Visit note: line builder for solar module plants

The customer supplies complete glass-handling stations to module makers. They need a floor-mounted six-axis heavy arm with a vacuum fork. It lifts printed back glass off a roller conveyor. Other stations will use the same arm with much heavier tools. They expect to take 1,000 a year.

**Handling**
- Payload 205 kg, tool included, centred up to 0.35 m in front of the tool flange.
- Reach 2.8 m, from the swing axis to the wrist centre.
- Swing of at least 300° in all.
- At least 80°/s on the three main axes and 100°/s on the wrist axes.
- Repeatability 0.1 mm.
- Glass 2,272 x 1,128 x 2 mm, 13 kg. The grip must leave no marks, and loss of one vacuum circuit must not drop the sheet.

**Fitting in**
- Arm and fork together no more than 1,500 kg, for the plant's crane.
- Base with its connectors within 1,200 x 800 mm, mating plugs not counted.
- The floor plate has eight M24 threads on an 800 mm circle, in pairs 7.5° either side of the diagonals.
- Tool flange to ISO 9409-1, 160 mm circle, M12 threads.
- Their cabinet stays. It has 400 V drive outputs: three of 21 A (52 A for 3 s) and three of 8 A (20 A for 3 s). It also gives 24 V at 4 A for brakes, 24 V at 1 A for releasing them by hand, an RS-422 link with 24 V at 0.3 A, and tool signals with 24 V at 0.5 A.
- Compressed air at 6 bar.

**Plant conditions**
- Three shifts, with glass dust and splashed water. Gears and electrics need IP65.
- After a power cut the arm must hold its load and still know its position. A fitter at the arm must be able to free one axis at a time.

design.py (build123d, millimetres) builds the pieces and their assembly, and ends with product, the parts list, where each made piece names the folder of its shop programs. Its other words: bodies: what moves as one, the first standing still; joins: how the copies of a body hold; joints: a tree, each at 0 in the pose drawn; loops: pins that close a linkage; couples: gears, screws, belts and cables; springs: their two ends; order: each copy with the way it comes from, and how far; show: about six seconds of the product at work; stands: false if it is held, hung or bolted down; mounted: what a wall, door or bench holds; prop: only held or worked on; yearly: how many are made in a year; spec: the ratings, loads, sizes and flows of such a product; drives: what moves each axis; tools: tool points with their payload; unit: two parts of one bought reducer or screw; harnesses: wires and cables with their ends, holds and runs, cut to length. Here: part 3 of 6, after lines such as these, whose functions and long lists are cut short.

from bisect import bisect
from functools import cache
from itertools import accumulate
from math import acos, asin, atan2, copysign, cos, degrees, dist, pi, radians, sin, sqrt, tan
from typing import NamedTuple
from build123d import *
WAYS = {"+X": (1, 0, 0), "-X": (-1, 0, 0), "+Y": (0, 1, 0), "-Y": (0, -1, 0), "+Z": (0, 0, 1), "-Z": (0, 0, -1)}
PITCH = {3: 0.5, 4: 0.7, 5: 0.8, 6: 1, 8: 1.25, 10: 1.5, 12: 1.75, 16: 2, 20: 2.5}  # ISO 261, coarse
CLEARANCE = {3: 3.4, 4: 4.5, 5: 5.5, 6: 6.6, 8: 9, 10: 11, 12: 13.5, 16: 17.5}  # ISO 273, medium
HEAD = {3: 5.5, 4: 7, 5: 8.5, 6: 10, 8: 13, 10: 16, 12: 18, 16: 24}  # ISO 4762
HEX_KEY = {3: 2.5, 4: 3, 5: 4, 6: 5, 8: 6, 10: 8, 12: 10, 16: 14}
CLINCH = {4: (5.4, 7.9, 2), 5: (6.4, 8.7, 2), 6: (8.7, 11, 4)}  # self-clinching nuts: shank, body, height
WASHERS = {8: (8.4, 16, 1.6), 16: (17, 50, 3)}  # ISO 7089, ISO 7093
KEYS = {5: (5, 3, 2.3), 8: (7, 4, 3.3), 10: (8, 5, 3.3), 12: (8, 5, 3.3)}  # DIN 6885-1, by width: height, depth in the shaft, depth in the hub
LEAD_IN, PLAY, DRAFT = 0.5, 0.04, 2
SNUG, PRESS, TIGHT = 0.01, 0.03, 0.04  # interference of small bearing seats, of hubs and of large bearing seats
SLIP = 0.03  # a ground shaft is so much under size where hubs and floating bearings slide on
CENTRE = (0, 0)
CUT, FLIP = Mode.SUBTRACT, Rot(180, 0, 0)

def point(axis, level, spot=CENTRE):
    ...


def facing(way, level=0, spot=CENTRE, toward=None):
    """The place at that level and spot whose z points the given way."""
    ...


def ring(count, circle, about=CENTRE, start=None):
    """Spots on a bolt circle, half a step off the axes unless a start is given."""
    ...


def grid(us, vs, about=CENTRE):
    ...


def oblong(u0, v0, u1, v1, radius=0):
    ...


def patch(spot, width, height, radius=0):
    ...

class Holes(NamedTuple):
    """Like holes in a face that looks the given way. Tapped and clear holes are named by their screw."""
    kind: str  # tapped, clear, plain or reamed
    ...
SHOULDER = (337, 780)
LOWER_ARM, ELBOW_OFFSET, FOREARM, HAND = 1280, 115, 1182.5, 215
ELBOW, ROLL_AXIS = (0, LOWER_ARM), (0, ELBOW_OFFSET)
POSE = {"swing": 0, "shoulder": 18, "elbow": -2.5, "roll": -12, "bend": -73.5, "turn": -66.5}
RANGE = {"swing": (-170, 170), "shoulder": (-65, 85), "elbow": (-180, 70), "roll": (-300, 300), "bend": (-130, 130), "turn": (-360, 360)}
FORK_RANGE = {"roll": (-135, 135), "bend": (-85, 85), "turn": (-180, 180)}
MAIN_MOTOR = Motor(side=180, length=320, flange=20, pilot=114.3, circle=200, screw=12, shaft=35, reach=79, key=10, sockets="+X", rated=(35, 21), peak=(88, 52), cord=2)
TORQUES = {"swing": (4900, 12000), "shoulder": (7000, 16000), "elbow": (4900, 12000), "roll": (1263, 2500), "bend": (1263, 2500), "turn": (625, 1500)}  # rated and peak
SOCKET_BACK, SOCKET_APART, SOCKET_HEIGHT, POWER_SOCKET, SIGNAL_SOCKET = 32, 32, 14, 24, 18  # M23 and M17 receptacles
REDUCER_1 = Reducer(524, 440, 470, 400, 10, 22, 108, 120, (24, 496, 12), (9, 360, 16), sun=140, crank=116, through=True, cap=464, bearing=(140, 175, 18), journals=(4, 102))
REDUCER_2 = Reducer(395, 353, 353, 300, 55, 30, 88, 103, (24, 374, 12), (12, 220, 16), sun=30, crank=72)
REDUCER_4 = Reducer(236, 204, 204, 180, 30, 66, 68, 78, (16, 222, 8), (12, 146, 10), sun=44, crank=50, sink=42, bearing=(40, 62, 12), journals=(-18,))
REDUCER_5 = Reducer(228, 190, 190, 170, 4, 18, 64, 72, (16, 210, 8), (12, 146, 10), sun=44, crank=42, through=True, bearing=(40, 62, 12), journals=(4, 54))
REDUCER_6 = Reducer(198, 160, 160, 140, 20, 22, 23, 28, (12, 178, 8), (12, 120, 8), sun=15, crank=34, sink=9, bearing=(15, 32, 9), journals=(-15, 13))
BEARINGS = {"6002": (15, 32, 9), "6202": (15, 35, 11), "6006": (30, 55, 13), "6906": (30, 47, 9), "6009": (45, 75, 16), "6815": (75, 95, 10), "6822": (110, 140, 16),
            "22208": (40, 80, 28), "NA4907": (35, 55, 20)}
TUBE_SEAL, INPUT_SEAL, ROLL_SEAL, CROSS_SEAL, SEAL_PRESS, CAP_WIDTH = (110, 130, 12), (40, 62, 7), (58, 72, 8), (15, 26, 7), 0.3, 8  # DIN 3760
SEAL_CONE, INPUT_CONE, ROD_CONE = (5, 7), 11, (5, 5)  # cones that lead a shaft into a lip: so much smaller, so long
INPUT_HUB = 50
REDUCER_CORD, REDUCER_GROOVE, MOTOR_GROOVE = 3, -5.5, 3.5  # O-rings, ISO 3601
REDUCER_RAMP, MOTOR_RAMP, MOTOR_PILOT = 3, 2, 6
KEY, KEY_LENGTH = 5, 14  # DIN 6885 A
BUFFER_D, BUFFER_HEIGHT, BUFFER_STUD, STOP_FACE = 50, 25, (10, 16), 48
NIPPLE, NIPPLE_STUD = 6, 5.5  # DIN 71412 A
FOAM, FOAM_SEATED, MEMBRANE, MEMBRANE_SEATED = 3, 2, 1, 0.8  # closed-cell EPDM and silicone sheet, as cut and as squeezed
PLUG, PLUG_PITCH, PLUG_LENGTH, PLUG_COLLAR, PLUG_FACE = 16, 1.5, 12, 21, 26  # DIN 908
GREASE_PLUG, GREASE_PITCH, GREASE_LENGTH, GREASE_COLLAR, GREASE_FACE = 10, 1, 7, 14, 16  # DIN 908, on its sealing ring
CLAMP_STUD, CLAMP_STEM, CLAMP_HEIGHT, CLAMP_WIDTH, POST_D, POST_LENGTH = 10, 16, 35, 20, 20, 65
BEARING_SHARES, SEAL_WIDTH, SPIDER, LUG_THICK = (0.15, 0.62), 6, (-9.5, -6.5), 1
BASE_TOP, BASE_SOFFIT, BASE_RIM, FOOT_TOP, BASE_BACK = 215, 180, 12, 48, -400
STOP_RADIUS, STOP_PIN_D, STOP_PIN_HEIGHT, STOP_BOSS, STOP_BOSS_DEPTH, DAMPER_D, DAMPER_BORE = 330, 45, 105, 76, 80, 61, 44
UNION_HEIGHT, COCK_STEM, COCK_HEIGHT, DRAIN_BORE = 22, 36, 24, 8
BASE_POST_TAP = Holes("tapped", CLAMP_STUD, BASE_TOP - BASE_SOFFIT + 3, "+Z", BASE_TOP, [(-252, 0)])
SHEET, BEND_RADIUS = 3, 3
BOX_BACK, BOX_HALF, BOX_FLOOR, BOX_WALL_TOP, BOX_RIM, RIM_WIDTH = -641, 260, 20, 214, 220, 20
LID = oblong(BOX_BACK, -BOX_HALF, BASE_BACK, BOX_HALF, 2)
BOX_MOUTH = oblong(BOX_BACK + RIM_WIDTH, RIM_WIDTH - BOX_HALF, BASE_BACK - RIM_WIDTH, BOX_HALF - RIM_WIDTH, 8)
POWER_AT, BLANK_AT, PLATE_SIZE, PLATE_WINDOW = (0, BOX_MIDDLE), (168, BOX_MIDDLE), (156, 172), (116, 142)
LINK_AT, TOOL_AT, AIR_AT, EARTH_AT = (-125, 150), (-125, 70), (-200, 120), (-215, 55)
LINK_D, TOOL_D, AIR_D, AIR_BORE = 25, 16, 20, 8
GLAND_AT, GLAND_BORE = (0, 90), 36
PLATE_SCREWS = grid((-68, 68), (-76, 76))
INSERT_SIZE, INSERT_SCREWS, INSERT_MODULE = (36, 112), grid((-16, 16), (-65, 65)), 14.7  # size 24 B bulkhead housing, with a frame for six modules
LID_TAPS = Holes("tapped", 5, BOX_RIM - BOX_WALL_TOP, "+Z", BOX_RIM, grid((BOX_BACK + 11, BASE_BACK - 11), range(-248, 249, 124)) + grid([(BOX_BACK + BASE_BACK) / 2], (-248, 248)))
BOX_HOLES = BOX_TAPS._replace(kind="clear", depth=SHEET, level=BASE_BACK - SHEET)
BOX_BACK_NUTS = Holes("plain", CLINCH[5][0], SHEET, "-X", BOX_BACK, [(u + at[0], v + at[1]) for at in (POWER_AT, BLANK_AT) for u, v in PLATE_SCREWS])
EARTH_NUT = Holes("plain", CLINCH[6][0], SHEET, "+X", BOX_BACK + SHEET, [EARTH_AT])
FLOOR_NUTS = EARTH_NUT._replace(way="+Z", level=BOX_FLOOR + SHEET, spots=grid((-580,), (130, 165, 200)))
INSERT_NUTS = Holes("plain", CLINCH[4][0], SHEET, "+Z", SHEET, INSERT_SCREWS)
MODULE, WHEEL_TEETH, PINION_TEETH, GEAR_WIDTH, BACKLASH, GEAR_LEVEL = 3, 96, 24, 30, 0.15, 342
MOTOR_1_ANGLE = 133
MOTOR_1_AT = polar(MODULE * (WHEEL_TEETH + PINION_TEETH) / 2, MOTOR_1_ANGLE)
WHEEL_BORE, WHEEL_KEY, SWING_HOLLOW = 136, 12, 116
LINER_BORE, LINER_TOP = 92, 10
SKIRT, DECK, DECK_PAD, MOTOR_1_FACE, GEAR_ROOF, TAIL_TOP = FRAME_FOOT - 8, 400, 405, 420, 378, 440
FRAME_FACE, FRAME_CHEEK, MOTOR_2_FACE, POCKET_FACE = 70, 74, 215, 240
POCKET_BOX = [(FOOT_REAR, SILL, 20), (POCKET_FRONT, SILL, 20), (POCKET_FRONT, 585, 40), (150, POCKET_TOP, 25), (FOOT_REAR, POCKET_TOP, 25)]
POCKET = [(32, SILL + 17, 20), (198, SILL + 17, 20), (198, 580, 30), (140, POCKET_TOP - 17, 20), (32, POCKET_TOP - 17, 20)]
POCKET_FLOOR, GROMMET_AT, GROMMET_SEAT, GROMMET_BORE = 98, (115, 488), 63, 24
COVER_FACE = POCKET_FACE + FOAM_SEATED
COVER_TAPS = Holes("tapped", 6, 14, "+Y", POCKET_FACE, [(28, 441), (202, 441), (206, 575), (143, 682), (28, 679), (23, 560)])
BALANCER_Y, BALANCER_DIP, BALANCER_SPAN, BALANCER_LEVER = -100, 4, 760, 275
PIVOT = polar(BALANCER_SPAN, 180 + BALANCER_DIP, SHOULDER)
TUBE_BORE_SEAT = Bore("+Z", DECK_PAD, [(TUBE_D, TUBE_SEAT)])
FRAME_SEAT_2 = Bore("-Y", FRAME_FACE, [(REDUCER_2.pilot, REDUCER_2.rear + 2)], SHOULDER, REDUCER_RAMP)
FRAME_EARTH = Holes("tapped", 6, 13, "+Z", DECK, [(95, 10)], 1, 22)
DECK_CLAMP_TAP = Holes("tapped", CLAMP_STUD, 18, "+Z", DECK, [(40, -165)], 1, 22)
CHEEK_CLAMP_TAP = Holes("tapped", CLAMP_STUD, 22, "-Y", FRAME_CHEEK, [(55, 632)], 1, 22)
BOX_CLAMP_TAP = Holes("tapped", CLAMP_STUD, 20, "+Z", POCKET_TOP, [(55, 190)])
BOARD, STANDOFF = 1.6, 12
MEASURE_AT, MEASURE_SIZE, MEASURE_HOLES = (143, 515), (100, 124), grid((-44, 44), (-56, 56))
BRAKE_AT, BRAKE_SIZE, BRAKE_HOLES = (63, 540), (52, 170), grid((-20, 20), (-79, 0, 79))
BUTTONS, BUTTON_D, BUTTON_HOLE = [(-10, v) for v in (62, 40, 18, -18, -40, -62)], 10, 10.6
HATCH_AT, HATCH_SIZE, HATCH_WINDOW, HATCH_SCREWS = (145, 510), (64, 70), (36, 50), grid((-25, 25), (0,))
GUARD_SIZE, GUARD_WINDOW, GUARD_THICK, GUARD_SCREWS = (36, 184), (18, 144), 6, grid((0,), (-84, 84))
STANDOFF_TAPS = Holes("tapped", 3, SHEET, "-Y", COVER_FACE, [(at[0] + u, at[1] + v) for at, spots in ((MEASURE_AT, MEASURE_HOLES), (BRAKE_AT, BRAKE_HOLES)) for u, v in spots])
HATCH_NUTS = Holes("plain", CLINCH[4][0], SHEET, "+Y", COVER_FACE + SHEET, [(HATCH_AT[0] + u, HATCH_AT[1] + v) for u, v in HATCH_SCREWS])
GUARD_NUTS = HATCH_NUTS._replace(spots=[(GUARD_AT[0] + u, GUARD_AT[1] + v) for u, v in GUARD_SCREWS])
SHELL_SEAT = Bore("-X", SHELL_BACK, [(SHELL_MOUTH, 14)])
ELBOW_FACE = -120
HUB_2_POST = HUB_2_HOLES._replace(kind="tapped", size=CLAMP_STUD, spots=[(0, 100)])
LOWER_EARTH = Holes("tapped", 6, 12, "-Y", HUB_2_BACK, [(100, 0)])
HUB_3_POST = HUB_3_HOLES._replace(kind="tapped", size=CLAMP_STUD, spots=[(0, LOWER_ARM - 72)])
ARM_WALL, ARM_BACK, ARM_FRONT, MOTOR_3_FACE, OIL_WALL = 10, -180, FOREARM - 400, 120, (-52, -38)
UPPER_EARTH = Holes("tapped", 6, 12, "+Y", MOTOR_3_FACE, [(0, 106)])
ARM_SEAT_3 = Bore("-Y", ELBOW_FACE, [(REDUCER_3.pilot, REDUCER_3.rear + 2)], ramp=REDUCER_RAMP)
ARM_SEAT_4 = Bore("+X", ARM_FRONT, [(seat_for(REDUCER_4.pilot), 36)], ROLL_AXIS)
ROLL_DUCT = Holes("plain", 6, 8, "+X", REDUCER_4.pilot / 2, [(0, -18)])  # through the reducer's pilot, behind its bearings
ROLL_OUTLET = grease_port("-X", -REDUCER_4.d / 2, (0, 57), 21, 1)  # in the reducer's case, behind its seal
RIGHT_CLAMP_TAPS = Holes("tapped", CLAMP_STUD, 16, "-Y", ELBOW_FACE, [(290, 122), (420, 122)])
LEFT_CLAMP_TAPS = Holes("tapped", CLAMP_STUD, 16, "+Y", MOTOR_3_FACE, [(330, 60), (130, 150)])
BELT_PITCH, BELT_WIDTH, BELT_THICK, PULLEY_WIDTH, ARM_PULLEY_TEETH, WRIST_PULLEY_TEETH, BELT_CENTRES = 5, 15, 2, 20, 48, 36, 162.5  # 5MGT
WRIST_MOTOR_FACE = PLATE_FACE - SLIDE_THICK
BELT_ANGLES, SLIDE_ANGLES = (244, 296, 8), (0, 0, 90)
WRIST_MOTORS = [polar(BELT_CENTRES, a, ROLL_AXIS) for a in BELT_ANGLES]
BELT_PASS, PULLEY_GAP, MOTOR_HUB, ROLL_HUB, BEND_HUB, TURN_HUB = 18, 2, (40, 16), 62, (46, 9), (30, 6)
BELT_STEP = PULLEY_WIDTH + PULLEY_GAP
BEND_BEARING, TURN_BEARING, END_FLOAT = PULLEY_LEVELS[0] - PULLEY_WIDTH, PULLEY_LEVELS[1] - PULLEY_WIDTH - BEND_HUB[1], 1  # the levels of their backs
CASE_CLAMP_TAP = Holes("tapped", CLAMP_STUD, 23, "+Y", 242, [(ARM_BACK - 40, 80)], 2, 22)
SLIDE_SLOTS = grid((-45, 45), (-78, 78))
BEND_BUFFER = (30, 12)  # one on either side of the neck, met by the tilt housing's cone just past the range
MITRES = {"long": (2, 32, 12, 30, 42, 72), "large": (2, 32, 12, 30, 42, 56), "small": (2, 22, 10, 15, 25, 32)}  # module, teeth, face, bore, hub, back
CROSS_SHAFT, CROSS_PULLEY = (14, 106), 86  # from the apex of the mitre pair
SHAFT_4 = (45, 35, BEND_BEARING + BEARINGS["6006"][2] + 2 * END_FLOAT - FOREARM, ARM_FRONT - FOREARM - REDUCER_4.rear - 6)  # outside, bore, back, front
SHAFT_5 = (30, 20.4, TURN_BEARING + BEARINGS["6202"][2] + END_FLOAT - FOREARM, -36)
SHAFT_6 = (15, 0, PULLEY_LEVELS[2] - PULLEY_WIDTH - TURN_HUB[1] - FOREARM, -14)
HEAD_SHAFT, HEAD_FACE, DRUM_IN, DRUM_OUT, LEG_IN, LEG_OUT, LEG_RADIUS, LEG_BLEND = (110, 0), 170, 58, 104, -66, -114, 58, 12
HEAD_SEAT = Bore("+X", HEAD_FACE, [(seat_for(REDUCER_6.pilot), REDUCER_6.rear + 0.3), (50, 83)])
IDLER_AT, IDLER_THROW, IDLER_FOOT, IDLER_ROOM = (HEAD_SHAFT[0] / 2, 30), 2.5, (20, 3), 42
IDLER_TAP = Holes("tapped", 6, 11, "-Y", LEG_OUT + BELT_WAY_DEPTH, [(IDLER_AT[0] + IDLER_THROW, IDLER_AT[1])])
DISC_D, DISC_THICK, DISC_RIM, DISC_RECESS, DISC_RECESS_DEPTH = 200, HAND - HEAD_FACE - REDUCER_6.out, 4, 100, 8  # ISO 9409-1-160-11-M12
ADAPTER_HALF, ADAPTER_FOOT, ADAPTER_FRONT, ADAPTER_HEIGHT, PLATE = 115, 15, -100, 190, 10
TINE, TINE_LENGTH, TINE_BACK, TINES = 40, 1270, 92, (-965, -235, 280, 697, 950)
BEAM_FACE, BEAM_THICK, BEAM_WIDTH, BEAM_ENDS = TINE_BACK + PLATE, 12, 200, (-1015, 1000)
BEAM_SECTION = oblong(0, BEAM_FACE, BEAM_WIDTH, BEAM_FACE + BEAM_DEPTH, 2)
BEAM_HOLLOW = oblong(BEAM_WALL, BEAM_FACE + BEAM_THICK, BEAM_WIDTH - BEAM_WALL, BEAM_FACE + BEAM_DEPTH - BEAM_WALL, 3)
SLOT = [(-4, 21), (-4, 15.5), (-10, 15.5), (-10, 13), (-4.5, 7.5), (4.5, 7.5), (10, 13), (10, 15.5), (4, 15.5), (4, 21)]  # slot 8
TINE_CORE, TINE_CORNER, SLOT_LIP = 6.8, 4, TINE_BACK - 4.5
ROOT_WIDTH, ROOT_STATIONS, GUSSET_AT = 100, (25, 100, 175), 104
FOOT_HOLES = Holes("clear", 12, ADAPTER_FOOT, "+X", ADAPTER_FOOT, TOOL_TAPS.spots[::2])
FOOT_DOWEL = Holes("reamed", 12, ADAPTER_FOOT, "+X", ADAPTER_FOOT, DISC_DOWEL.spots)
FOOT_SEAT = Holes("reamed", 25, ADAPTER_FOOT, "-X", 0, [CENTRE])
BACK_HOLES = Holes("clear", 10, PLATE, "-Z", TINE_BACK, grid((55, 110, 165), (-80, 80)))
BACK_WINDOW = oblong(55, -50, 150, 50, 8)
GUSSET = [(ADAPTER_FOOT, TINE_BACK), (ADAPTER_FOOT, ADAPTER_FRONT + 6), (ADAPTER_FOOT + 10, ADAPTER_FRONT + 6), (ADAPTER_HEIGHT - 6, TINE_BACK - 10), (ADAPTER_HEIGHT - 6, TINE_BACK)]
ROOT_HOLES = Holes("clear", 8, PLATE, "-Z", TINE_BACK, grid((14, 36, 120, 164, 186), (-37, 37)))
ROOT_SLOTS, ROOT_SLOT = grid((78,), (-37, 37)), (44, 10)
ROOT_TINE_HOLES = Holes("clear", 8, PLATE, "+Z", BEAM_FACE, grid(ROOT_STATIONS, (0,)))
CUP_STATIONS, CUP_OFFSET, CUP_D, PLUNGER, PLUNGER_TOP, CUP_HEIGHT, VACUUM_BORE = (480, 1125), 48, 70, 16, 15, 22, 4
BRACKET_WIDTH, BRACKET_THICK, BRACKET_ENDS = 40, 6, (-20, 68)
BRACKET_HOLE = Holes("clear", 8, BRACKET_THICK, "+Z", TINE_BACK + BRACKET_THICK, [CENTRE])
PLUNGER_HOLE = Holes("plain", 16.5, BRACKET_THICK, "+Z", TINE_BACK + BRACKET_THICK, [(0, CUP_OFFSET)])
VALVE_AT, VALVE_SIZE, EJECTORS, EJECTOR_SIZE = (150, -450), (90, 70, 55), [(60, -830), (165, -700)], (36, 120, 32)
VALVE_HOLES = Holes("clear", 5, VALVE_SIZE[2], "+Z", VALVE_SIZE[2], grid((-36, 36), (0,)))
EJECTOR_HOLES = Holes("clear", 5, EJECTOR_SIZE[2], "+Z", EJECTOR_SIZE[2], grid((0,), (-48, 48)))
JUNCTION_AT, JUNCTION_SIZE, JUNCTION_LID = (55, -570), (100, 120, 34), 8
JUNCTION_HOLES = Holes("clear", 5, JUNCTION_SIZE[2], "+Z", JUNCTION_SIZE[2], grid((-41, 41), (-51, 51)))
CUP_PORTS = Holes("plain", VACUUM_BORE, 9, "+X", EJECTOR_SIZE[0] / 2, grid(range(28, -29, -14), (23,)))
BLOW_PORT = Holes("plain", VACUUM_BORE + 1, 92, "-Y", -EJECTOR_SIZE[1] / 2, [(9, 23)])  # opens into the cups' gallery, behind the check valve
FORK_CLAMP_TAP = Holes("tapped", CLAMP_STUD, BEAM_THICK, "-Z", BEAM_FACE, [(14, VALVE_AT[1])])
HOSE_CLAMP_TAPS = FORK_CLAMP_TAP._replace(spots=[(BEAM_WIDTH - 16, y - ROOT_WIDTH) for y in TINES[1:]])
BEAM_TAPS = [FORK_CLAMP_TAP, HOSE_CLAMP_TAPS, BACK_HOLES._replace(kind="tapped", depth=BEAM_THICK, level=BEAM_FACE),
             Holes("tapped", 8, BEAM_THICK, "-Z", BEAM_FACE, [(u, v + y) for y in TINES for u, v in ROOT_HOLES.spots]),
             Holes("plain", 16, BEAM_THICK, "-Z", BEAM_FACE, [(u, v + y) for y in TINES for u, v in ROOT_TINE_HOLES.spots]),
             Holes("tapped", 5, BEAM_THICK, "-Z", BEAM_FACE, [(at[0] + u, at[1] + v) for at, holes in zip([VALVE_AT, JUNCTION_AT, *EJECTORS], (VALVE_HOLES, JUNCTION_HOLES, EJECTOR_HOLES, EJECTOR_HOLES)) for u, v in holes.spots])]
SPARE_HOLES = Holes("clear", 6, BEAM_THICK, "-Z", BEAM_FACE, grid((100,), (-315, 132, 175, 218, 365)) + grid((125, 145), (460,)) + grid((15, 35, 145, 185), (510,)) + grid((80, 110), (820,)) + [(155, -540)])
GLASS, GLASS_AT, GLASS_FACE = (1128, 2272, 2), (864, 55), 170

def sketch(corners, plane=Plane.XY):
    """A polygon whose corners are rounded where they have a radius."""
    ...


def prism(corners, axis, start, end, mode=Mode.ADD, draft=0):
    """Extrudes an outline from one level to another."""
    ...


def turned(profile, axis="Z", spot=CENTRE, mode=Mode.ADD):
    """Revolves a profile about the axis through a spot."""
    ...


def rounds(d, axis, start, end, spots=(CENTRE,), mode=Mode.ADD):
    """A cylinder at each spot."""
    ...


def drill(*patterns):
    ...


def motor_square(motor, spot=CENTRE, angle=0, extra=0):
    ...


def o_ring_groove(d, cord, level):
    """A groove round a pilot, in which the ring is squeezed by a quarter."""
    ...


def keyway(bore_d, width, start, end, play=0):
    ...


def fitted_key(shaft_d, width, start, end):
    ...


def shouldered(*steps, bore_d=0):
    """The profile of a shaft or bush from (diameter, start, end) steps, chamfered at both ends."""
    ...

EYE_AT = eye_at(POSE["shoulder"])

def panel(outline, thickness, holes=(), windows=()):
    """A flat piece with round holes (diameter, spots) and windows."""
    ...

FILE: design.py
def channel(u0, u1, back, tips):
    """The section of a sheet that is bent into a U, with its back and its tips at these levels."""
    inside, outer = back + copysign(SHEET, tips - back), BEND_RADIUS + SHEET
    return [(u0, tips), (u0, back, outer), (u1, back, outer), (u1, tips), (u1 - SHEET, tips), (u1 - SHEET, inside, BEND_RADIUS), (u0 + SHEET, inside, BEND_RADIUS), (u0 + SHEET, tips)]


BOX_SOCKETS = ((LINK_D, LINK_AT), (TOOL_D, TOOL_AT), (AIR_D, AIR_AT))


def make_connector_box():
    with BuildPart() as box:
        prism(channel(BOX_BACK, BASE_BACK, BOX_FLOOR, BOX_WALL_TOP), "Y", SHEET - BOX_HALF, BOX_HALF - SHEET)
        rounds(GROMMET_SEAT, "X", BASE_BACK, BASE_BACK - SHEET, [GLAND_AT], CUT)
        for spot in (POWER_AT, BLANK_AT):
            prism(patch(spot, *PLATE_WINDOW, 8), "X", BOX_BACK, BOX_BACK + SHEET, CUT)
        for d, spot in BOX_SOCKETS:
            rounds(d + 0.5, "X", BOX_BACK, BOX_BACK + SHEET, [spot], CUT)
        drill(BOX_HOLES, BOX_BACK_NUTS, EARTH_NUT, FLOOR_NUTS)
    return box.part


def make_box_side():
    corner = BEND_RADIUS + SHEET
    return panel([(BOX_BACK, BOX_WALL_TOP), (BOX_BACK, BOX_FLOOR, corner), (BASE_BACK, BOX_FLOOR, corner), (BASE_BACK, BOX_WALL_TOP)], SHEET)


def make_box_rim():
    with BuildPart() as rim:
        prism(LID, "Z", BOX_WALL_TOP, BOX_RIM)
        prism(BOX_MOUTH, "Z", BOX_WALL_TOP, BOX_RIM, CUT)
        drill(LID_TAPS)
    return rim.part


def make_box_lid():
    return panel(LID, SHEET, [(CLEARANCE[5], LID_TAPS.spots)])


GASKETS = {  # outline, thickness as cut, holes and windows
    "lid": (LID, FOAM, [(CLEARANCE[5], LID_TAPS.spots)], [BOX_MOUTH]),
    "plate": (patch(CENTRE, *PLATE_SIZE, 12), FOAM, [(CLEARANCE[5], PLATE_SCREWS)], [patch(CENTRE, *PLATE_WINDOW, 8)]),
    "pocket": (POCKET_BOX, FOAM, [(CLEARANCE[6], COVER_TAPS.spots)], [POCKET]),
    "hatch": (patch(CENTRE, *HATCH_SIZE, 6), FOAM, [(CLEARANCE[4], HATCH_SCREWS)], [patch(CENTRE, *HATCH_WINDOW, 5)]),
    "buttons": (patch(CENTRE, *GUARD_SIZE, 12), MEMBRANE, [(CLEARANCE[4], GUARD_SCREWS)], []),
}


def make_lid_gasket():
    return panel(*GASKETS["lid"])


def make_plate_gasket():
    return panel(*GASKETS["plate"])


def make_pocket_gasket():
    return panel(*GASKETS["pocket"])


def make_hatch_gasket():
    return panel(*GASKETS["hatch"])


def make_button_membrane():
    """The guard clamps it over the six holes, and the buttons are pressed through it."""
    return panel(*GASKETS["buttons"])


def make_connector_plate():
    with BuildPart() as plate:
        add(make_blank_plate())
        prism(patch(CENTRE, *INSERT_SIZE, 2), "Z", 0, SHEET, CUT)
        drill(INSERT_NUTS)
    return plate.part


def make_blank_plate():
    return panel(patch(CENTRE, *PLATE_SIZE, 12), SHEET, [(CLEARANCE[5], PLATE_SCREWS)])


def make_pocket_cover():
    with BuildPart() as cover:
        prism(POCKET_BOX, "Y", COVER_FACE, COVER_FACE + SHEET)
        prism(patch(HATCH_AT, *HATCH_WINDOW, 5), "Y", COVER_FACE, COVER_FACE + SHEET, CUT)
        rounds(CLEARANCE[6], "Y", COVER_FACE, COVER_FACE + SHEET, COVER_TAPS.spots, CUT)
        rounds(BUTTON_HOLE, "Y", COVER_FACE, COVER_FACE + SHEET, [(BRAKE_AT[0] + u, BRAKE_AT[1] + v) for u, v in BUTTONS], CUT)
        drill(STANDOFF_TAPS, HATCH_NUTS, GUARD_NUTS)
    return cover.part


def make_hatch():
    return panel(patch(CENTRE, *HATCH_SIZE, 6), SHEET, [(CLEARANCE[4], HATCH_SCREWS)])


def make_button_guard():
    return panel(patch(CENTRE, *GUARD_SIZE, 12), GUARD_THICK, [(CLEARANCE[5], GUARD_SCREWS)], [patch(CENTRE, *GUARD_WINDOW, 8)])


def make_measurement_board():
    return panel(patch(CENTRE, *MEASURE_SIZE), BOARD, [(3.2, MEASURE_HOLES)])


def make_brake_board():
    return panel(patch(CENTRE, *BRAKE_SIZE), BOARD, [(3.2, BRAKE_HOLES)])


ADAPTER_OUTLINE = oblong(-ADAPTER_HALF, ADAPTER_FRONT, ADAPTER_HALF, BEAM_FACE)


def make_adapter_foot():
    with BuildPart() as foot:
        prism(ADAPTER_OUTLINE, "X", 0, ADAPTER_FOOT)
        drill(FOOT_HOLES, FOOT_DOWEL, FOOT_SEAT)
    return foot.part


def make_adapter_back():
    return panel(oblong(ADAPTER_FOOT, -ADAPTER_HALF, ADAPTER_HEIGHT, ADAPTER_HALF), PLATE, [(BACK_HOLES.d, BACK_HOLES.spots)], [BACK_WINDOW])


def make_gusset():
    return panel(GUSSET, PLATE)


def make_cross_beam():
    with BuildPart() as beam:
        prism(BEAM_SECTION, "Y", *BEAM_ENDS)
        prism(BEAM_HOLLOW, "Y", *BEAM_ENDS, CUT)
        drill(*BEAM_TAPS, SPARE_HOLES)
    return beam.part


def make_root_plate():
    with BuildPart() as plate:
        prism(oblong(0, -ROOT_WIDTH / 2, BEAM_WIDTH, ROOT_WIDTH / 2), "Z", TINE_BACK, BEAM_FACE)
        with BuildSketch(Plane.XY.offset(TINE_BACK)):
            with Locations(*ROOT_SLOTS):
                SlotCenterToCenter(*ROOT_SLOT)
        extrude(amount=PLATE, mode=CUT)
        drill(ROOT_HOLES, ROOT_TINE_HOLES)
    return plate.part


def make_tine():
    with BuildPart() as tine:
        slot = sketch(SLOT)
        with BuildSketch():
            RectangleRounded(TINE, TINE, TINE_CORNER)
            Circle(TINE_CORE / 2, mode=CUT)
            with PolarLocations(0, 4):
                add(slot, mode=CUT)
        extrude(amount=TINE_LENGTH)
    return tine.part


def make_cup_bracket():
    with BuildPart() as bracket:
        prism(oblong(-BRACKET_WIDTH / 2, BRACKET_ENDS[0], BRACKET_WIDTH / 2, BRACKET_ENDS[1]), "Z", TINE_BACK, TINE_BACK + BRACKET_THICK)
        drill(BRACKET_HOLE, PLUNGER_HOLE)
    return bracket.part


# ---------------------------------------------------------------- Bought motors and reducers

def socket_face(motor):
    """Where the two receptacles stand: on the side of the terminal cap, or on its end."""
    if motor.sockets == "+X":
        return facing("+X", motor.side / 2 + 2, (0, SOCKET_BACK - motor.length))
    return facing("-Z", -motor.length - 4)


def make_motor_housing(motor):
    flats, chamber, cap = motor.side / 2 - 2, 0.42 * motor.side, 2 * SOCKET_BACK - motor.length
    with BuildPart() as housing:
        with BuildSketch():
            RegularPolygon(flats, 8, major_radius=False, rotation=22.5)
        extrude(amount=-motor.length)
        with BuildSketch(Plane.XY.offset(-2 * motor.flange)):
            with PolarLocations(flats, 4):
                with GridLocations(0, motor.side / 20, 1, 6):
                    Rectangle(6, motor.side / 40)
        extrude(amount=cap + 3 * motor.flange, mode=CUT)
        with BuildSketch(Plane.XY.offset(cap), Plane.XY.offset(6 - motor.length)):
            Circle(motor.side)
            RegularPolygon(flats - 1.5, 8, major_radius=False, rotation=22.5, mode=CUT)
        extrude(amount=1.5, mode=CUT)
        prism(motor_square(motor), "Z", 0, -motor.flange)
        rounds(motor.pilot - PLAY, "Z", 0, MOTOR_PILOT)
        if motor.cord:
            o_ring_groove(motor.pilot, motor.cord, MOTOR_GROOVE)
        rounds(8, "Z", -motor.length, -motor.length - 3, ring(8, 2 * flats - 4))
        with Locations(socket_face(motor)):
            Box(2 * SOCKET_APART + 4, 40, 6, align=(Align.CENTER, Align.CENTER, Align.MAX))
            for side, d in ((-1, POWER_SOCKET), (1, SIGNAL_SOCKET)):
                with Locations((side * SOCKET_APART / 2, 0, SOCKET_HEIGHT / 2)):
                    Cylinder(d / 2, SOCKET_HEIGHT)
        rounds(2 * chamber, "Z", -30, 10 - motor.length, mode=CUT)
        rounds(motor.shaft + 2 * PLAY, "Z", -30, MOTOR_PILOT, mode=CUT)
        drill(motor_holes(motor))
    return housing.part


def motor_holes(motor):
    return Holes("clear", motor.screw, motor.flange, "-Z", -motor.flange, ring(4, motor.circle))


def motor_ring(motor, inner, outer, start, end):
    """A ring inside the motor, from one share of its length to another."""
    with BuildPart() as part:
        turned(oblong(inner / 2, -end * motor.length, outer / 2, -start * motor.length))
    return part.part


def make_stator(motor):
    return motor_ring(motor, motor.side / 2 + 2, 0.84 * motor.side, 0.16, 0.62)


def make_brake(motor):
    return motor_ring(motor, motor.shaft + 2 * PLAY, 0.84 * motor.side, 0.66, 0.8)


def make_resolver(motor):
    return motor_ring(motor, motor.shaft + 1, 0.4 * motor.side, 0.8, 0.9)


def shaft_key(shaft_d, width, start, end):
    """A round-ended key as it lies in a shaft along z."""
    height, sunk, _ = KEYS[width]
    with BuildPart() as key:
        with BuildSketch(Plane.YZ.offset(shaft_d / 2 - sunk)):
            with Locations((0, (start + end) / 2)):
                SlotOverall(end - start, width - PLAY, rotation=90)
        extrude(amount=height)
    return key.part


def make_motor_key(motor):
    return shaft_key(motor.shaft, motor.key, 14, motor.reach - 2)


def make_rotor(motor):
    with BuildPart() as rotor:
        turned(shouldered((motor.shaft + PRESS, -0.9 * motor.length, motor.reach)))
        rounds(motor.side / 2, "Z", -0.6 * motor.length, -0.18 * motor.length)
        if motor.collar:
            rounds(motor.shaft + 8, "Z", MOTOR_PILOT + 1, motor.collar)
        add(make_motor_key(motor), mode=CUT)
    return rotor.part


def main_bearing(reducer):
    """Only its outer ring is drawn; the balls run in a race that is ground into the carrier"""
    return reducer.hub + PLAY, (reducer.hub + reducer.pilot) / 2, reducer.level(0.14) + reducer.rear


def make_reducer_case(reducer, oiled=False):
    _, seat, width = main_bearing(reducer)
    with BuildPart() as case:
        turned(shouldered((reducer.pilot - PLAY, -reducer.rear, 0), (reducer.d, 0, reducer.flange), (reducer.body - PLAY, reducer.flange, reducer.front), bore_d=seat))
        turned(oblong(reducer.hub / 2 + 0.5, reducer.level(BEARING_SHARES[0]) + width, seat / 2, reducer.level(BEARING_SHARES[1])))  # the pin ring
        if oiled:
            o_ring_groove(reducer.pilot, REDUCER_CORD, REDUCER_GROOVE)
        drill(reducer.case_holes)
    return case.part


def make_reducer_seal(reducer):
    return make_seal(*main_bearing(reducer)[:2], SEAL_WIDTH, 0)


def make_roll_case():
    with BuildPart() as case:
        add(make_reducer_case(REDUCER_4))
        drill(ROLL_DUCT, ROLL_OUTLET)
    return case.part


def make_bend_case():
    """The case of the bend reducer turns; a spider across its back surrounds the end of the input gear."""
    with BuildPart() as case:
        add(make_reducer_case(REDUCER_5))
        turned(oblong(main_bearing(REDUCER_5)[1] / 2, SPIDER[0], REDUCER_5.pilot / 2 - 1, -REDUCER_5.rear))
        with BuildSketch(Plane.XY.offset(SPIDER[0])):
            Circle(REDUCER_5.sun / 2 + 8)
            with PolarLocations(0, 3, 15):
                Rectangle(REDUCER_5.pilot / 2 - 2, 14, align=(Align.MIN, Align.CENTER))
            Circle(REDUCER_5.sun / 2 + PLAY, mode=CUT)
        extrude(amount=SPIDER[1] - SPIDER[0])
    return case.part


def make_reducer_carrier(reducer):
    with BuildPart() as carrier:
        rounds(reducer.hub - PLAY, "Z", reducer.level(0.11), reducer.level(0.33))
        rounds(0.5 * reducer.crank, "Z", reducer.level(0.33), reducer.level(0.6), ring(3, 2.2 * reducer.crank))
        turned(shouldered((reducer.hub - PLAY, reducer.level(0.6), reducer.out)))
        if reducer.cap:
            turned(shouldered((reducer.cap - PLAY, reducer.front + 1, reducer.out)))
        rounds(reducer.sun + 2 * PLAY, "Z", -reducer.rear, reducer.out, mode=CUT)
        for level, end in zip(reducer.journals, (-reducer.rear, reducer.out)):
            journal, seat, width = reducer.bearing
            rounds(journal + 4, "Z", -reducer.rear, reducer.out, mode=CUT)
            rounds(seat, "Z", min(level, end), max(level + width, end), mode=CUT)
        rounds(0.35 * reducer.crank, "Z", -reducer.rear, reducer.level(0.7), ring(3, 2 * reducer.crank, start=0), CUT)
        drill(reducer.hub_holes)
    return carrier.part


def make_reducer_gears(reducer):
    """Three crankshafts with their planet wheels, and the two cycloid discs that they swing, as one piece without teeth"""
    cranks = ring(3, 2 * reducer.crank, start=0)
    with BuildPart() as gears:
        for start, end in ((0.35, 0.45), (0.48, 0.58)):
            turned(oblong(reducer.sun / 2 + 3, reducer.level(start), reducer.hub / 2, reducer.level(end)))
        rounds(0.56 * reducer.crank, "Z", -reducer.rear, reducer.out, ring(3, 2.2 * reducer.crank), CUT)
        rounds(0.35 * reducer.crank, "Z", -reducer.rear, reducer.level(0.7), cranks)
        rounds(2 * reducer.crank - reducer.sun - 1, "Z", -reducer.rear, reducer.level(0.09), cranks)
        if reducer.through:
            drill(reducer.hub_holes)
    return gears.part


def make_input_bearing(reducer):
    """A ball bearing of the reducer, drawn as one ring"""
    journal, seat, width = reducer.bearing
    return make_ring(journal + PLAY, seat, width)


def make_wheel_key():
    return shaft_key(WHEEL_BORE, WHEEL_KEY, GEAR_LEVEL - BASE_TOP + 2, GEAR_LEVEL - BASE_TOP + GEAR_WIDTH - 3)

def make_swing_input():
    seat = GEAR_LEVEL - BASE_TOP
    with BuildPart() as gear:
        turned(shouldered((REDUCER_1.sun, -REDUCER_1.rear, REDUCER_1.out), (REDUCER_1.sun + 8, REDUCER_1.out, seat), (WHEEL_BORE + 3 * PRESS, seat, seat + GEAR_WIDTH), bore_d=SWING_HOLLOW))
        add(make_wheel_key(), mode=CUT)
    return gear.part


def input_screw(motor_face):
    return Holes("tapped", 6, 8, "-X", -INPUT_HUB / 2, [(0, MAIN_MOTOR.reach / 2 - motor_face)])


def make_input_gear(reducer, motor_face, cone=0):
    """The sun gear on a shank, with a keyed socket and a set screw for the motor's shaft. A cone opens the lip of the seal that it passes."""
    tip = MAIN_MOTOR.reach - motor_face
    with BuildPart() as gear:
        turned(shouldered((INPUT_HUB, 9 - motor_face, tip + 6), (INPUT_SEAL[0], tip + 6, -reducer.rear - 2 - cone), (reducer.sun, -reducer.rear - 2, reducer.level(0.3))))
        rounds(MAIN_MOTOR.shaft + 2 * PRESS, "Z", -motor_face, tip, mode=CUT)
        keyway(MAIN_MOTOR.shaft, MAIN_MOTOR.key, -motor_face, tip)
        drill(input_screw(motor_face))
    return gear.part


def make_roll_input():
    floor = SHAFT_4[3] - ARM_FRONT + FOREARM
    with BuildPart() as gear:
        turned(shouldered((ROLL_SEAL[0], floor - 22, floor + 4), (REDUCER_4.sun, floor + 4, REDUCER_4.journals[0]), (REDUCER_4.bearing[0], REDUCER_4.journals[0], REDUCER_4.level(0.8)), bore_d=34))
        turned([((ROLL_SEAL[0] - SEAL_CONE[0]) / 2, floor - 22), (ROLL_SEAL[0] / 2, floor - 22), (ROLL_SEAL[0] / 2, floor - 22 + SEAL_CONE[1])], mode=CUT)
        rounds(SHAFT_4[0] - SLIP - PRESS, "Z", floor - 22, floor, mode=CUT)
        keyway(SHAFT_4[0], KEY, floor - 22, floor, PLAY)
    return gear.part


def make_bend_input():
    d, _, back = MITRES["large"][3:]
    shoulder = DRUM_OUT + REDUCER_5.flange - back
    with BuildPart() as gear:
        turned(shouldered((REDUCER_5.sun, SPIDER[0], REDUCER_5.journals[0]), (REDUCER_5.bearing[0], REDUCER_5.journals[0], shoulder), (d + PRESS, shoulder, shoulder + 22)))
        fitted_key(d, KEY, shoulder + 3, shoulder + 3 + KEY_LENGTH)
    return gear.part


def make_turn_input():
    tip = HEAD_SHAFT[0] + CROSS_SHAFT[0] - HEAD_FACE
    with BuildPart() as gear:
        turned(shouldered((REDUCER_6.sun + PRESS, tip, -REDUCER_6.rear), (REDUCER_6.sun, -REDUCER_6.rear, REDUCER_6.level(0.9))))
        rounds(REDUCER_6.sun + 3, "Z", REDUCER_6.journals[0] + REDUCER_6.bearing[2], REDUCER_6.journals[1])
        fitted_key(REDUCER_6.sun, KEY, tip + 3, tip + 3 + KEY_LENGTH)
    return gear.part


# ---------------------------------------------------------------- Bought standard parts

def make_ring(bore_d, outside, width):
    with BuildPart() as part:
        turned(oblong(bore_d / 2, 0, outside / 2, width))
    return part.part


def make_seal(shaft, seat, width, press=SEAL_PRESS):
    """A radial seal, whose lip and rim are drawn as they stand free."""
    with BuildPart() as seal:
        turned([(shaft / 2 - (seat - shaft) / 16, width / 2), (shaft / 2, 0), ((seat + press) / 2, 0), ((seat + press) / 2, width), (shaft / 2, width)])
    return seal.part


def make_sealing_cap():
    """A steel cup in a coat of rubber."""
    with BuildPart() as cap:
        turned(shouldered((REDUCER_2.sun + 2 * PLAY + SEAL_PRESS, 0, CAP_WIDTH)))
        rounds(REDUCER_2.sun - 2.5, "Z", 0, CAP_WIDTH - 1.5, mode=CUT)
    return cap.part


def make_o_ring(d, cord):
    with BuildPart() as seal:
        Torus(d / 2 - cord / 4, cord / 2)
    return seal.part


def make_inner_ring(bore_d, outside, width):
    """A bearing is drawn as two rings, of which the outer includes the balls or rollers"""
    return make_ring(bore_d - SNUG, bore_d + 0.32 * (outside - bore_d), width)


def make_outer_ring(bore_d, outside, width):
    return make_ring(bore_d + 0.32 * (outside - bore_d) + 2 * PLAY, outside, width)


def make_screw(size, length):
    head, edge = HEAD[size] / 2, size / 12
    with BuildPart() as screw:
        turned([(0, -length), (size / 2 - edge, -length), (size / 2, edge - length), (size / 2, 0), (head, 0), (head, size - edge), (head - edge, size), (0, size)])
        with BuildSketch(Plane.XY.offset(size)):
            RegularPolygon(HEX_KEY[size] / 2, 6, major_radius=False)
        extrude(amount=-0.55 * size, mode=CUT)
    return screw.part


def make_nut(size, flats, height):
    with BuildPart() as nut:
        with BuildSketch():
            RegularPolygon(flats / 2, 6, major_radius=False)
            Circle(size / 2, mode=CUT)
        extrude(amount=height)
    return nut.part


def make_set_screw(size, length):
    with BuildPart() as screw:
        turned(shouldered((size, -length, 0)))
        with BuildSketch():
            RegularPolygon(size / 4, 6, major_radius=False)
        extrude(amount=-size / 2, mode=CUT)
    return screw.part


def make_clinch_nut(size):
    shank, body, height = CLINCH[size]
    with BuildPart() as nut:
        turned([(size / 2, -0.9), (shank / 2, -0.9), (shank / 2, 0), (body / 2, 0), (body / 2, height), (size / 2, height)])
    return nut.part


def make_key():
    with BuildPart() as key:
        with BuildSketch(Plane.YZ):
            SlotOverall(KEY_LENGTH, KEY, rotation=90)
        extrude(amount=KEY)
    return key.part


def make_dowel(d, length):
    with BuildPart() as dowel:
        turned(shouldered((d, 0, length)))
    return dowel.part


def make_mitre_gear(module, teeth, face, bore_d, hub, back):
    """The apex of the pitch cone is the origin. Two like gears mesh with their keyways toward each other."""
    pitch = module * teeth / 2
    toe = 1 - face / (pitch * sqrt(2))
    flank = [(-1.25, 0.42), (0, 0.84), (1.3, 1.42)]  # height over the pitch cone and half the gap, in modules

    def cone(height, share):
        return (pitch + height * module / sqrt(2)) * share, (pitch - height * module / sqrt(2)) * share

    def gap_section(share):
        corners = flank + [(height, -half) for height, half in reversed(flank)]
        return Face(Wire.make_polygon([(cone(height, share)[0], half * module * share, cone(height, share)[1]) for height, half in corners]))

    with BuildPart() as gear:
        nose, heel = cone(-2, toe), cone(-2, 1)
        turned([(bore_d / 2, nose[1]), nose, cone(1, toe), cone(1, 1), heel, (hub / 2, heel[1]), (hub / 2, back), (bore_d / 2, back)])
        gap = loft([gap_section(toe - 0.05), gap_section(1.05)], ruled=True, mode=Mode.PRIVATE)
        with PolarLocations(0, teeth, 90 / teeth):
            add(gap, mode=CUT)
        keyway(bore_d, KEY, 0, back, PLAY)
    return gear.part


def pulley_d(teeth):
    return teeth * BELT_PITCH / pi - 1.14  # 5MGT, over the tips


def make_pulley(teeth, bore_d, key_width, hubs=(), recess=None):
    """It has one flange; the two pulleys of a belt have theirs on opposite sides. Hubs are (diameter, start, end).
    A recess (inner, outer, start, end) takes the next shaft's bearing, or the hub round it."""
    rim = pulley_d(teeth) / 2
    with BuildPart() as pulley:
        with BuildSketch():
            Circle(rim)
            with PolarLocations(rim - 0.6, teeth):
                Circle(1.55, mode=CUT)
        extrude(amount=PULLEY_WIDTH)
        turned(oblong(rim - 3, PULLEY_WIDTH - 1.5, rim + 3, PULLEY_WIDTH))
        for d, start, end in hubs:
            rounds(d, "Z", start, end)
        if recess:
            inner, outer, start, end = recess
            turned(oblong(inner / 2, start, outer / 2, end), mode=CUT)
        rounds(bore_d, "Z", -PULLEY_WIDTH, 2 * PULLEY_WIDTH, mode=CUT)
        keyway(bore_d, key_width, -PULLEY_WIDTH, 2 * PULLEY_WIDTH, PLAY)
        drill(*(Holes("tapped", 4, 8, way, level, ring(2, 2 * rim - 12)) for way, level in [("-Z", 0), ("+Z", PULLEY_WIDTH)][:1 if hubs else 2]))  # for a puller
    return pulley.part


def make_roll_pulley():
    """Each centre pulley stops with a nose on the inner ring of its own shaft's bearing. The bend shaft's bearing floats in this one."""
    _, seat, width = BEARINGS["6006"]
    front = PULLEY_WIDTH + BELT_PASS
    return make_pulley(ARM_PULLEY_TEETH, SHAFT_4[0], KEY, [(ROLL_HUB, PULLEY_WIDTH, front - PULLEY_GAP), (SHAFT_4[0] + 9, PULLEY_WIDTH, front)], (0, seat + 2 * SNUG, 0, width + END_FLOAT))


def make_bend_pulley():
    (_, seat, width), (hub, back) = BEARINGS["6202"], BEND_HUB
    return make_pulley(ARM_PULLEY_TEETH, SHAFT_5[0], KEY, [(hub, -back, 0), (SHAFT_5[0] + 8, PULLEY_WIDTH, BELT_STEP)], (0, seat - SNUG, -back, width - back))


def make_turn_pulley():
    floor, nose = PULLEY_WIDTH - BEND_HUB[1], SHAFT_6[0] + 6
    with BuildPart() as pulley:
        add(make_pulley(ARM_PULLEY_TEETH, SHAFT_6[0], KEY, [(TURN_HUB[0], -TURN_HUB[1], 0)], (nose, BEND_HUB[0] + 2, floor, PULLEY_WIDTH)))
        rounds(nose, "Z", floor + PULLEY_GAP, PULLEY_WIDTH, mode=CUT)
    return pulley.part


def make_belt(teeth, centres):
    """A toothed belt, drawn without its teeth"""
    with BuildPart() as belt:
        with BuildSketch(Plane.XY.offset((PULLEY_WIDTH - BELT_WIDTH) / 2)):
            with Locations((centres / 2, 0)):
                SlotCenterToCenter(centres, pulley_d(teeth) + 2 * BELT_THICK)
                SlotCenterToCenter(centres, pulley_d(teeth) + PLAY, mode=CUT)
        extrude(amount=BELT_WIDTH)
    return belt.part


def belt_loop(radius, dent):
    """One side of the wrist belt: round both pulleys, and under the idler."""
    far, idler = HEAD_SHAFT, IDLER_AT
    wrap = degrees(asin((radius + dent) / dist(CENTRE, idler)) - atan2(idler[1], idler[0]))
    with BuildSketch() as loop:
        with BuildLine():
            rear = CenterArc(CENTRE, radius, 90 - wrap, 180 + wrap)
            front = CenterArc(far, radius, -90, 180 + wrap)
            under = CenterArc(idler, dent, wrap - 90, -2 * wrap)
            for before, after in ((rear, front), (front, under), (under, rear)):
                Line(before @ 1, after @ 0)
        make_face()
    return loop.sketch


def make_wrist_belt():
    rim, roller = pulley_d(WRIST_PULLEY_TEETH) / 2, BEARINGS["6002"][1] / 2
    inside, outside = belt_loop(rim + PLAY / 2, roller + BELT_THICK), belt_loop(rim + BELT_THICK, roller + PLAY / 2)
    with BuildPart() as belt:
        with BuildSketch(Plane.XY.offset((PULLEY_WIDTH - BELT_WIDTH) / 2)):
            add(outside)
            add(inside, mode=CUT)
        extrude(amount=BELT_WIDTH)
    return belt.part


def make_damper():
    with BuildPart() as damper:
        turned([(DAMPER_BORE / 2, 0), (DAMPER_D / 2, 0), (DAMPER_D / 2, STOP_PIN_HEIGHT, 2), (DAMPER_BORE / 2, STOP_PIN_HEIGHT)])
    return damper.part


def make_buffer():
    with BuildPart() as buffer:
        turned([(0, 0), (BUFFER_D / 2, 0), (BUFFER_D / 2, BUFFER_HEIGHT, 2), (0, BUFFER_HEIGHT)])
        rounds(BUFFER_STUD[0], "Z", -BUFFER_STUD[1], 0)
    return buffer.part


def make_bend_buffer():
    d, height = BEND_BUFFER
    with BuildPart() as buffer:
        turned([(0, 0), (d / 2 - PLAY, 0, LEAD_IN), (d / 2 - PLAY, height, 2), (0, height)])
    return buffer.part


def make_grease_nipple():
    with BuildPart() as nipple:
        with BuildSketch():
            RegularPolygon(3.5, 6, major_radius=False)
        extrude(amount=3)
        turned([(0, -NIPPLE_STUD), (NIPPLE / 2, -NIPPLE_STUD), (NIPPLE / 2, 3), (2.3, 5), (3.25, 7), (2.2, 9.5), (0, 9.5)])
    return nipple.part


def make_drain_union():
    with BuildPart() as union:
        add(make_nut(DRAIN_BORE, PLUG_COLLAR + 1, 6))
        turned(shouldered((PLUG, -PLUG_LENGTH, 0), (PLUG + 2, 0, UNION_HEIGHT), bore_d=DRAIN_BORE))
    return union.part


def make_drain_cock():
    """Drawn shut, with its cap on."""
    with BuildPart() as cock:
        add(make_nut(DRAIN_BORE, PLUG_COLLAR + 1, 8))
        turned(shouldered((PLUG - 2, -COCK_STEM, -PLUG_LENGTH), (PLUG, -PLUG_LENGTH, 0), (PLUG + 3, 0, COCK_HEIGHT)))
        rounds(DRAIN_BORE, "Z", -COCK_STEM, COCK_HEIGHT - 4, mode=CUT)
    return cock.part


def screw_plug(size, length, collar, head):
    with BuildPart() as plug:
        turned(shouldered((size, -length, 0), (collar, 0, head)))
        with BuildSketch(Plane.XY.offset(head)):
            RegularPolygon(size / 4, 6, major_radius=False)
        extrude(amount=-size / 2, mode=CUT)
    return plug.part


def make_oil_plug():
    return screw_plug(PLUG, PLUG_LENGTH, PLUG_COLLAR, 4.5)


def make_grease_plug():
    return screw_plug(GREASE_PLUG, GREASE_LENGTH, GREASE_COLLAR, 4)


def make_clamp(bundle):
    """A lined ring on a threaded foot; the cables run along x. Its two screwed halves are drawn as one"""
    with BuildPart() as clamp:
        turned(shouldered((CLAMP_STUD, -14, 0), (CLAMP_STEM, 0, CLAMP_HEIGHT)))
        rounds(bundle + 8, "X", -CLAMP_WIDTH / 2, CLAMP_WIDTH / 2, [(0, CLAMP_HEIGHT)])
        rounds(bundle, "X", -CLAMP_WIDTH / 2, CLAMP_WIDTH / 2, [(0, CLAMP_HEIGHT)], CUT)
    return clamp.part


def make_grommet(length, bore_d, seat=GROMMET_SEAT):
    """Drawn as it stands free, without its slits, and with one bore for the holes that seal each cable"""
    with BuildPart() as grommet:
        turned(shouldered((seat + 2, -length, 0), (seat + 15, 0, 3), bore_d=bore_d))
    return grommet.part


def make_standoff():
    with BuildPart() as standoff:
        with BuildSketch():
            RegularPolygon(2.75, 6, major_radius=False)
        extrude(amount=STANDOFF)
        rounds(3, "Z", -SHEET, 0)
        rounds(3, "Z", STANDOFF - 8, STANDOFF, mode=CUT)
    return standoff.part


def make_button():
    with BuildPart() as button:
        prism(patch(CENTRE, 12, 12), "Z", 0, 4)
        turned([(0, 0), (BUTTON_D / 2, 0), (BUTTON_D / 2, STANDOFF + SHEET, 2), (0, STANDOFF + SHEET)])
    return button.part


def make_power_socket():
    width, height = INSERT_SIZE
    with BuildPart() as socket:
        prism(patch(CENTRE, 45, 142, 4), "Z", 0, 5)
        prism(patch(CENTRE, 43, 120, 5), "Z", 5, 29)
        prism(patch(CENTRE, width - 2, height - 2, 2), "Z", -14, 0)
        prism(patch(CENTRE, width, height, 2), "Z", 14, 29, CUT)
        rounds(4, "Z", 14, 24, [pin for k in (-2.5, -1.5, -0.5) for pin in grid((-12, -4, 4, 12), (k * INSERT_MODULE,))])
        rounds(2.5, "Z", 14, 24, [pin for k in (0.5, 1.5) for pin in grid((-12, -4, 4, 12), (-3.5, 3.5), (0, k * INSERT_MODULE))])
        rounds(4, "Z", 14, 28, grid((0,), (-50, 50)))  # the frame's earth contacts make first and break last
        drill(Holes("clear", 4, 5, "+Z", 5, INSERT_SCREWS))
    return socket.part


def make_bulkhead(d, passage=0):
    with BuildPart() as socket:
        turned(shouldered((d, -14, 0), (d + 7, 0, 5), (d - 2, 5, 22)))
        rounds(d - 7, "Z", 8, 22, mode=CUT)
        if passage:
            rounds(passage, "Z", -14, 8, mode=CUT)
    return socket.part


def make_slot_nut():
    with BuildPart() as nut:
        prism([(-9.5, 0), (-9.5, -2.3), (-5, -7), (5, -7), (9.5, -2.3), (9.5, 0), (3.9, 0), (3.9, 3), (-3.9, 3), (-3.9, 0)], "X", -11, 11)
        rounds(8, "Z", -7, 3, mode=CUT)
    return nut.part


CUP_NECK = GLASS_FACE - CUP_HEIGHT


def make_plunger():
    """A sprung stem in a threaded sleeve, with a push-in fitting at its top, drawn as one piece"""
    with BuildPart() as plunger:
        turned(shouldered((13, PLUNGER_TOP, PLUNGER_TOP + 22), (10, PLUNGER_TOP + 22, TINE_BACK - 30), (PLUNGER, TINE_BACK - 30, TINE_BACK + 24), (13, TINE_BACK + 24, CUP_NECK), (8, CUP_NECK, CUP_NECK + 8)))
        rounds(VACUUM_BORE, "Z", PLUNGER_TOP, CUP_NECK + 8, mode=CUT)
    return plunger.part


def make_cup():
    with BuildPart() as cup:
        turned([(4, 0), (12, 0), (14, 5), (CUP_D / 2 - 6, 8), (CUP_D / 2 - 6, 10), (19, 13), (CUP_D / 2, CUP_HEIGHT - 1), (CUP_D / 2, CUP_HEIGHT), (CUP_D / 2 - 5, CUP_HEIGHT), (14, 14), (4, 12)])
    return cup.part


def make_valve_block():
    length, width, height = VALVE_SIZE
    with BuildPart() as block:
        prism(patch(CENTRE, length, width, 3), "Z", 0, height)
        for side in (-1, 1):
            prism(patch((0, side * width / 6), length, 2), "Z", height / 3, height, CUT)
        drill(VALVE_HOLES)
    return block.part


def make_junction_box():
    """Box and lid are drawn as one, with the seam between them"""
    length, width, height = JUNCTION_SIZE
    with BuildPart() as box:
        prism(patch(CENTRE, length - 2, width - 2, 5), "Z", 0, height)
        for start, end in ((0, height - JUNCTION_LID - 1), (height - JUNCTION_LID, height)):
            prism(patch(CENTRE, length, width, 6), "Z", start, end)
        fillet(box.edges().group_by(Axis.Z)[-1], 2)
        drill(JUNCTION_HOLES)
    return box.part


def make_ejector():
    width, length, height = EJECTOR_SIZE
    with BuildPart() as ejector:
        prism(patch(CENTRE, width, length, 3), "Z", 0, height)
        prism(patch(CENTRE, 30, 30, 3), "Z", height, height + 14)
        drill(EJECTOR_HOLES, CUP_PORTS, BLOW_PORT)
    return ejector.part


def make_glass():
    return panel(patch(CENTRE, *GLASS[:2]), GLASS[2])


# ---------------------------------------------------------------- Frames of the links as the robot stands

BASE = Rot(0, 0, -90)
FRAME = BASE * Rot(0, 0, POSE["swing"])
LOWER = FRAME * Pos(point("Y", 0, SHOULDER)) * Rot(0, POSE["shoulder"], 0)
UPPER = LOWER * Pos(0, 0, LOWER_ARM) * Rot(0, POSE["elbow"], 0)
WRIST = UPPER * Pos(FOREARM, 0, ELBOW_OFFSET) * Rot(POSE["roll"], 0, 0)
TILT = WRIST * Rot(0, POSE["bend"], 0)
TOOL = TILT * Pos(HAND, 0, 0) * Rot(POSE["turn"], 0, 0)
CRADLE = FRAME * Pos(point("Y", BALANCER_Y, PIVOT))
BALANCER = CRADLE * Rot(0, -degrees(atan2(EYE_AT[1] - PIVOT[1], EYE_AT[0] - PIVOT[0])), 0)
EYE = BALANCER * facing("+Y", 0, (dist(PIVOT, EYE_AT), 0))
END_COVER = BALANCER * SHELL_SEAT.mouth
GEARBOX_1 = BASE * Pos(0, 0, BASE_TOP)
CARRIER_1 = FRAME * Pos(0, 0, BASE_TOP) * Rot(0, 0, MOTOR_1_ANGLE)
GEARBOX_2 = FRAME * FRAME_SEAT_2.mouth
CARRIER_2 = LOWER * facing("-Y", FRAME_FACE)
GEARBOX_3 = UPPER * ARM_SEAT_3.mouth
CARRIER_3 = LOWER * facing("-Y", ELBOW_FACE, ELBOW)
GEARBOX_4 = UPPER * ARM_SEAT_4.mouth
CARRIER_4 = WRIST * facing("+X", ARM_FRONT - FOREARM)
GEARBOX_5 = TILT * facing("-Y", DRUM_OUT + REDUCER_5.flange)
CARRIER_5 = WRIST * facing("-Y", DRUM_OUT + REDUCER_5.flange)
GEARBOX_6 = TILT * HEAD_SEAT.mouth
CARRIER_6 = TOOL * facing("+X", HEAD_FACE - HAND)
MOTOR_1 = FRAME * facing("-Z", MOTOR_1_FACE, MOTOR_1_AT) * Rot(0, 0, -MOTOR_1_ANGLE)
ROTOR_1 = MOTOR_1 * Rot(0, 0, 180 / PINION_TEETH)
MOTOR_2 = FRAME * facing("-Y", MOTOR_2_FACE, SHOULDER, "-X")
MOTOR_3 = UPPER * facing("-Y", MOTOR_3_FACE)
MOTOR_4, MOTOR_5, MOTOR_6 = (UPPER * facing("+X", WRIST_MOTOR_FACE, spot) for spot in WRIST_MOTORS)
SLIDES = [motor * Rot(0, 0, angle) for motor, angle in zip((MOTOR_4, MOTOR_5, MOTOR_6), SLIDE_ANGLES)]
SLIDE_SEATS = [slide * facing("-Z", 0, spot) for slide in SLIDES for spot in SLIDE_SLOTS]
IDLER = TILT * facing("-Y", IDLER_TAP.level, IDLER_AT)
WRIST_APEX, HEAD_APEX = WRIST * facing("-Y", toward="-X"), TILT * facing("-Y", 0, HEAD_SHAFT)
BEND_LINE, TURN_LINE = WRIST * facing("+X", toward="+Y"), WRIST * facing("+X", toward="-Y")
ROLL_LINE = UPPER * facing("+X", FOREARM, ROLL_AXIS)
DISC = TOOL * facing("+X", -DISC_THICK)
POWER_PLATE = BASE * facing("-X", BOX_BACK - FOAM_SEATED, POWER_AT)
MEASURE_BOARD, BRAKE_BOARD = (FRAME * facing("-Y", COVER_FACE - STANDOFF, spot) for spot in (MEASURE_AT, BRAKE_AT))
CUPS = [TOOL * Pos(x, y) for y in TINES for x in CUP_STATIONS]
VALVE = TOOL * facing("-Z", BEAM_FACE, VALVE_AT)
JUNCTION = TOOL * facing("-Z", BEAM_FACE, JUNCTION_AT)
EJECTOR_PLACES = [TOOL * facing("-Z", BEAM_FACE, spot) for spot in EJECTORS]
EARTHS = {"box": BASE * EARTH_NUT.seats[0], "frame": FRAME * FRAME_EARTH.seats[0], "lower arm": LOWER * LOWER_EARTH.seats[0], "upper arm": UPPER * UPPER_EARTH.seats[0]}
EARTHED = ("frame", "lower arm", "upper arm")
EARTHS |= {f"box to {link}": BASE * seat for link, seat in zip(EARTHED, FLOOR_NUTS.seats)}
GROMMET, GLAND, GLAND_LENGTH = FRAME * facing("-Y", FRAME_CHEEK, GROMMET_AT), BASE * facing("-X", BASE_BACK - SHEET, GLAND_AT), 15
TUBE_GLAND = FRAME * TUBE_BORE_SEAT.mouth * Pos(0, 0, LINER_TOP)
BEHIND = Pos(0, 0, -SHEET) * FLIP
ON_POST, ON_WASHER, ON_FOAM, ACROSS = Pos(0, 0, POST_LENGTH), Pos(0, 0, WASHERS[8][2]), Pos(0, 0, FOAM_SEATED), Rot(0, 0, 90)
SQUEEZED = Pos(0, 0, (FOAM_SEATED - FOAM) / 2)
POSTS = [BASE * facing("-Z", BASE_SOFFIT, BASE_POST_TAP.spots[0]), LOWER * HUB_2_POST.seats[0], LOWER * HUB_2_POST.seats[0] * ON_POST, LOWER * HUB_3_POST.seats[0],
         FRAME * DECK_CLAMP_TAP.seats[0]]
CLAMPS = {
    "base": POSTS[0] * ON_POST * Rot(0, 0, 25),
    "deck": POSTS[4] * ON_POST * Rot(0, 0, 105),
    "shoulder": POSTS[2] * ON_POST * ACROSS,
    "elbow": POSTS[3] * ON_POST * ACROSS,
    "arm": UPPER * RIGHT_CLAMP_TAPS.seats[0],
    "hose": UPPER * RIGHT_CLAMP_TAPS.seats[1],
    "fork": TOOL * FORK_CLAMP_TAP.seats[0],
    "cheek": FRAME * CHEEK_CLAMP_TAP.seats[0] * ACROSS,
    "pocket": FRAME * BOX_CLAMP_TAP.seats[0] * ACROSS,
    "flank": UPPER * LEFT_CLAMP_TAPS.seats[0] * ACROSS,
    "crown": UPPER * LEFT_CLAMP_TAPS.seats[1],
    "case": UPPER * CASE_CLAMP_TAP.seats[0],
    **{f"root {k}": TOOL * seat * ACROSS for k, seat in enumerate(HOSE_CLAMP_TAPS.seats, 2)},
}


def at(place, x=0, y=0, z=0):
    return [round(v, 3) for v in (place * Pos(x, y, z)).position]


def toward(place, way="+Z"):
    return [round(v, 6) for v in (place * Pos(*WAYS[way])).position - place.position]


def copies(name, first, last):
    return [f"{name}-{k}" for k in range(first, last + 1)]


def joined(kind, host, *guests):
    return [[guest, host, kind] for guest in guests]


def put(names, place, way, travel):
    return {"put": names, "from": toward(place, way), "travel": travel}


def fed(names, place, *moves):
    """A step whose piece comes by several straight moves (way, length), from its place outward."""
    return {"put": names, "path": [[length * v for v in toward(place, way)] for way, length in moves]}


def thread(male, d, start, end, pitch=None):
    return {"male": male, "d": d, "pitch": pitch or PITCH[d], "from": [0, 0, start], "to": [0, 0, end]}


def tapped(*patterns):
    return [{"male": False, "d": holes.size, "pitch": holes.pitch, "from": at(seat), "to": at(seat, z=holes.sink - holes.depth)} for holes in patterns for seat in holes.seats]


def hinge(name, on, moves, place, way="+Z"):
    limits = {key: [limit - POSE[name] for limit in ranges[name]] for key, ranges in (("range", RANGE), ("soft_limits", FORK_RANGE)) if name in ranges}
    return {"name": name, "type": "hinge", "on": on, "moves": moves, "at": at(place), "axis": toward(place, way), **limits}


def drive(joint, motor, copy, speed):
    rated, peak = TORQUES[joint]
    return {"joint": joint, "by": [f"{motor} stator-{copy}", f"{motor} rotor-{copy}"], "rated": rated, "peak": peak, "speed": speed, "brake": True}


def posed(seconds, **angles):
    return {"move": {name: angle - POSE[name] for name, angle in angles.items()}, "seconds": seconds}
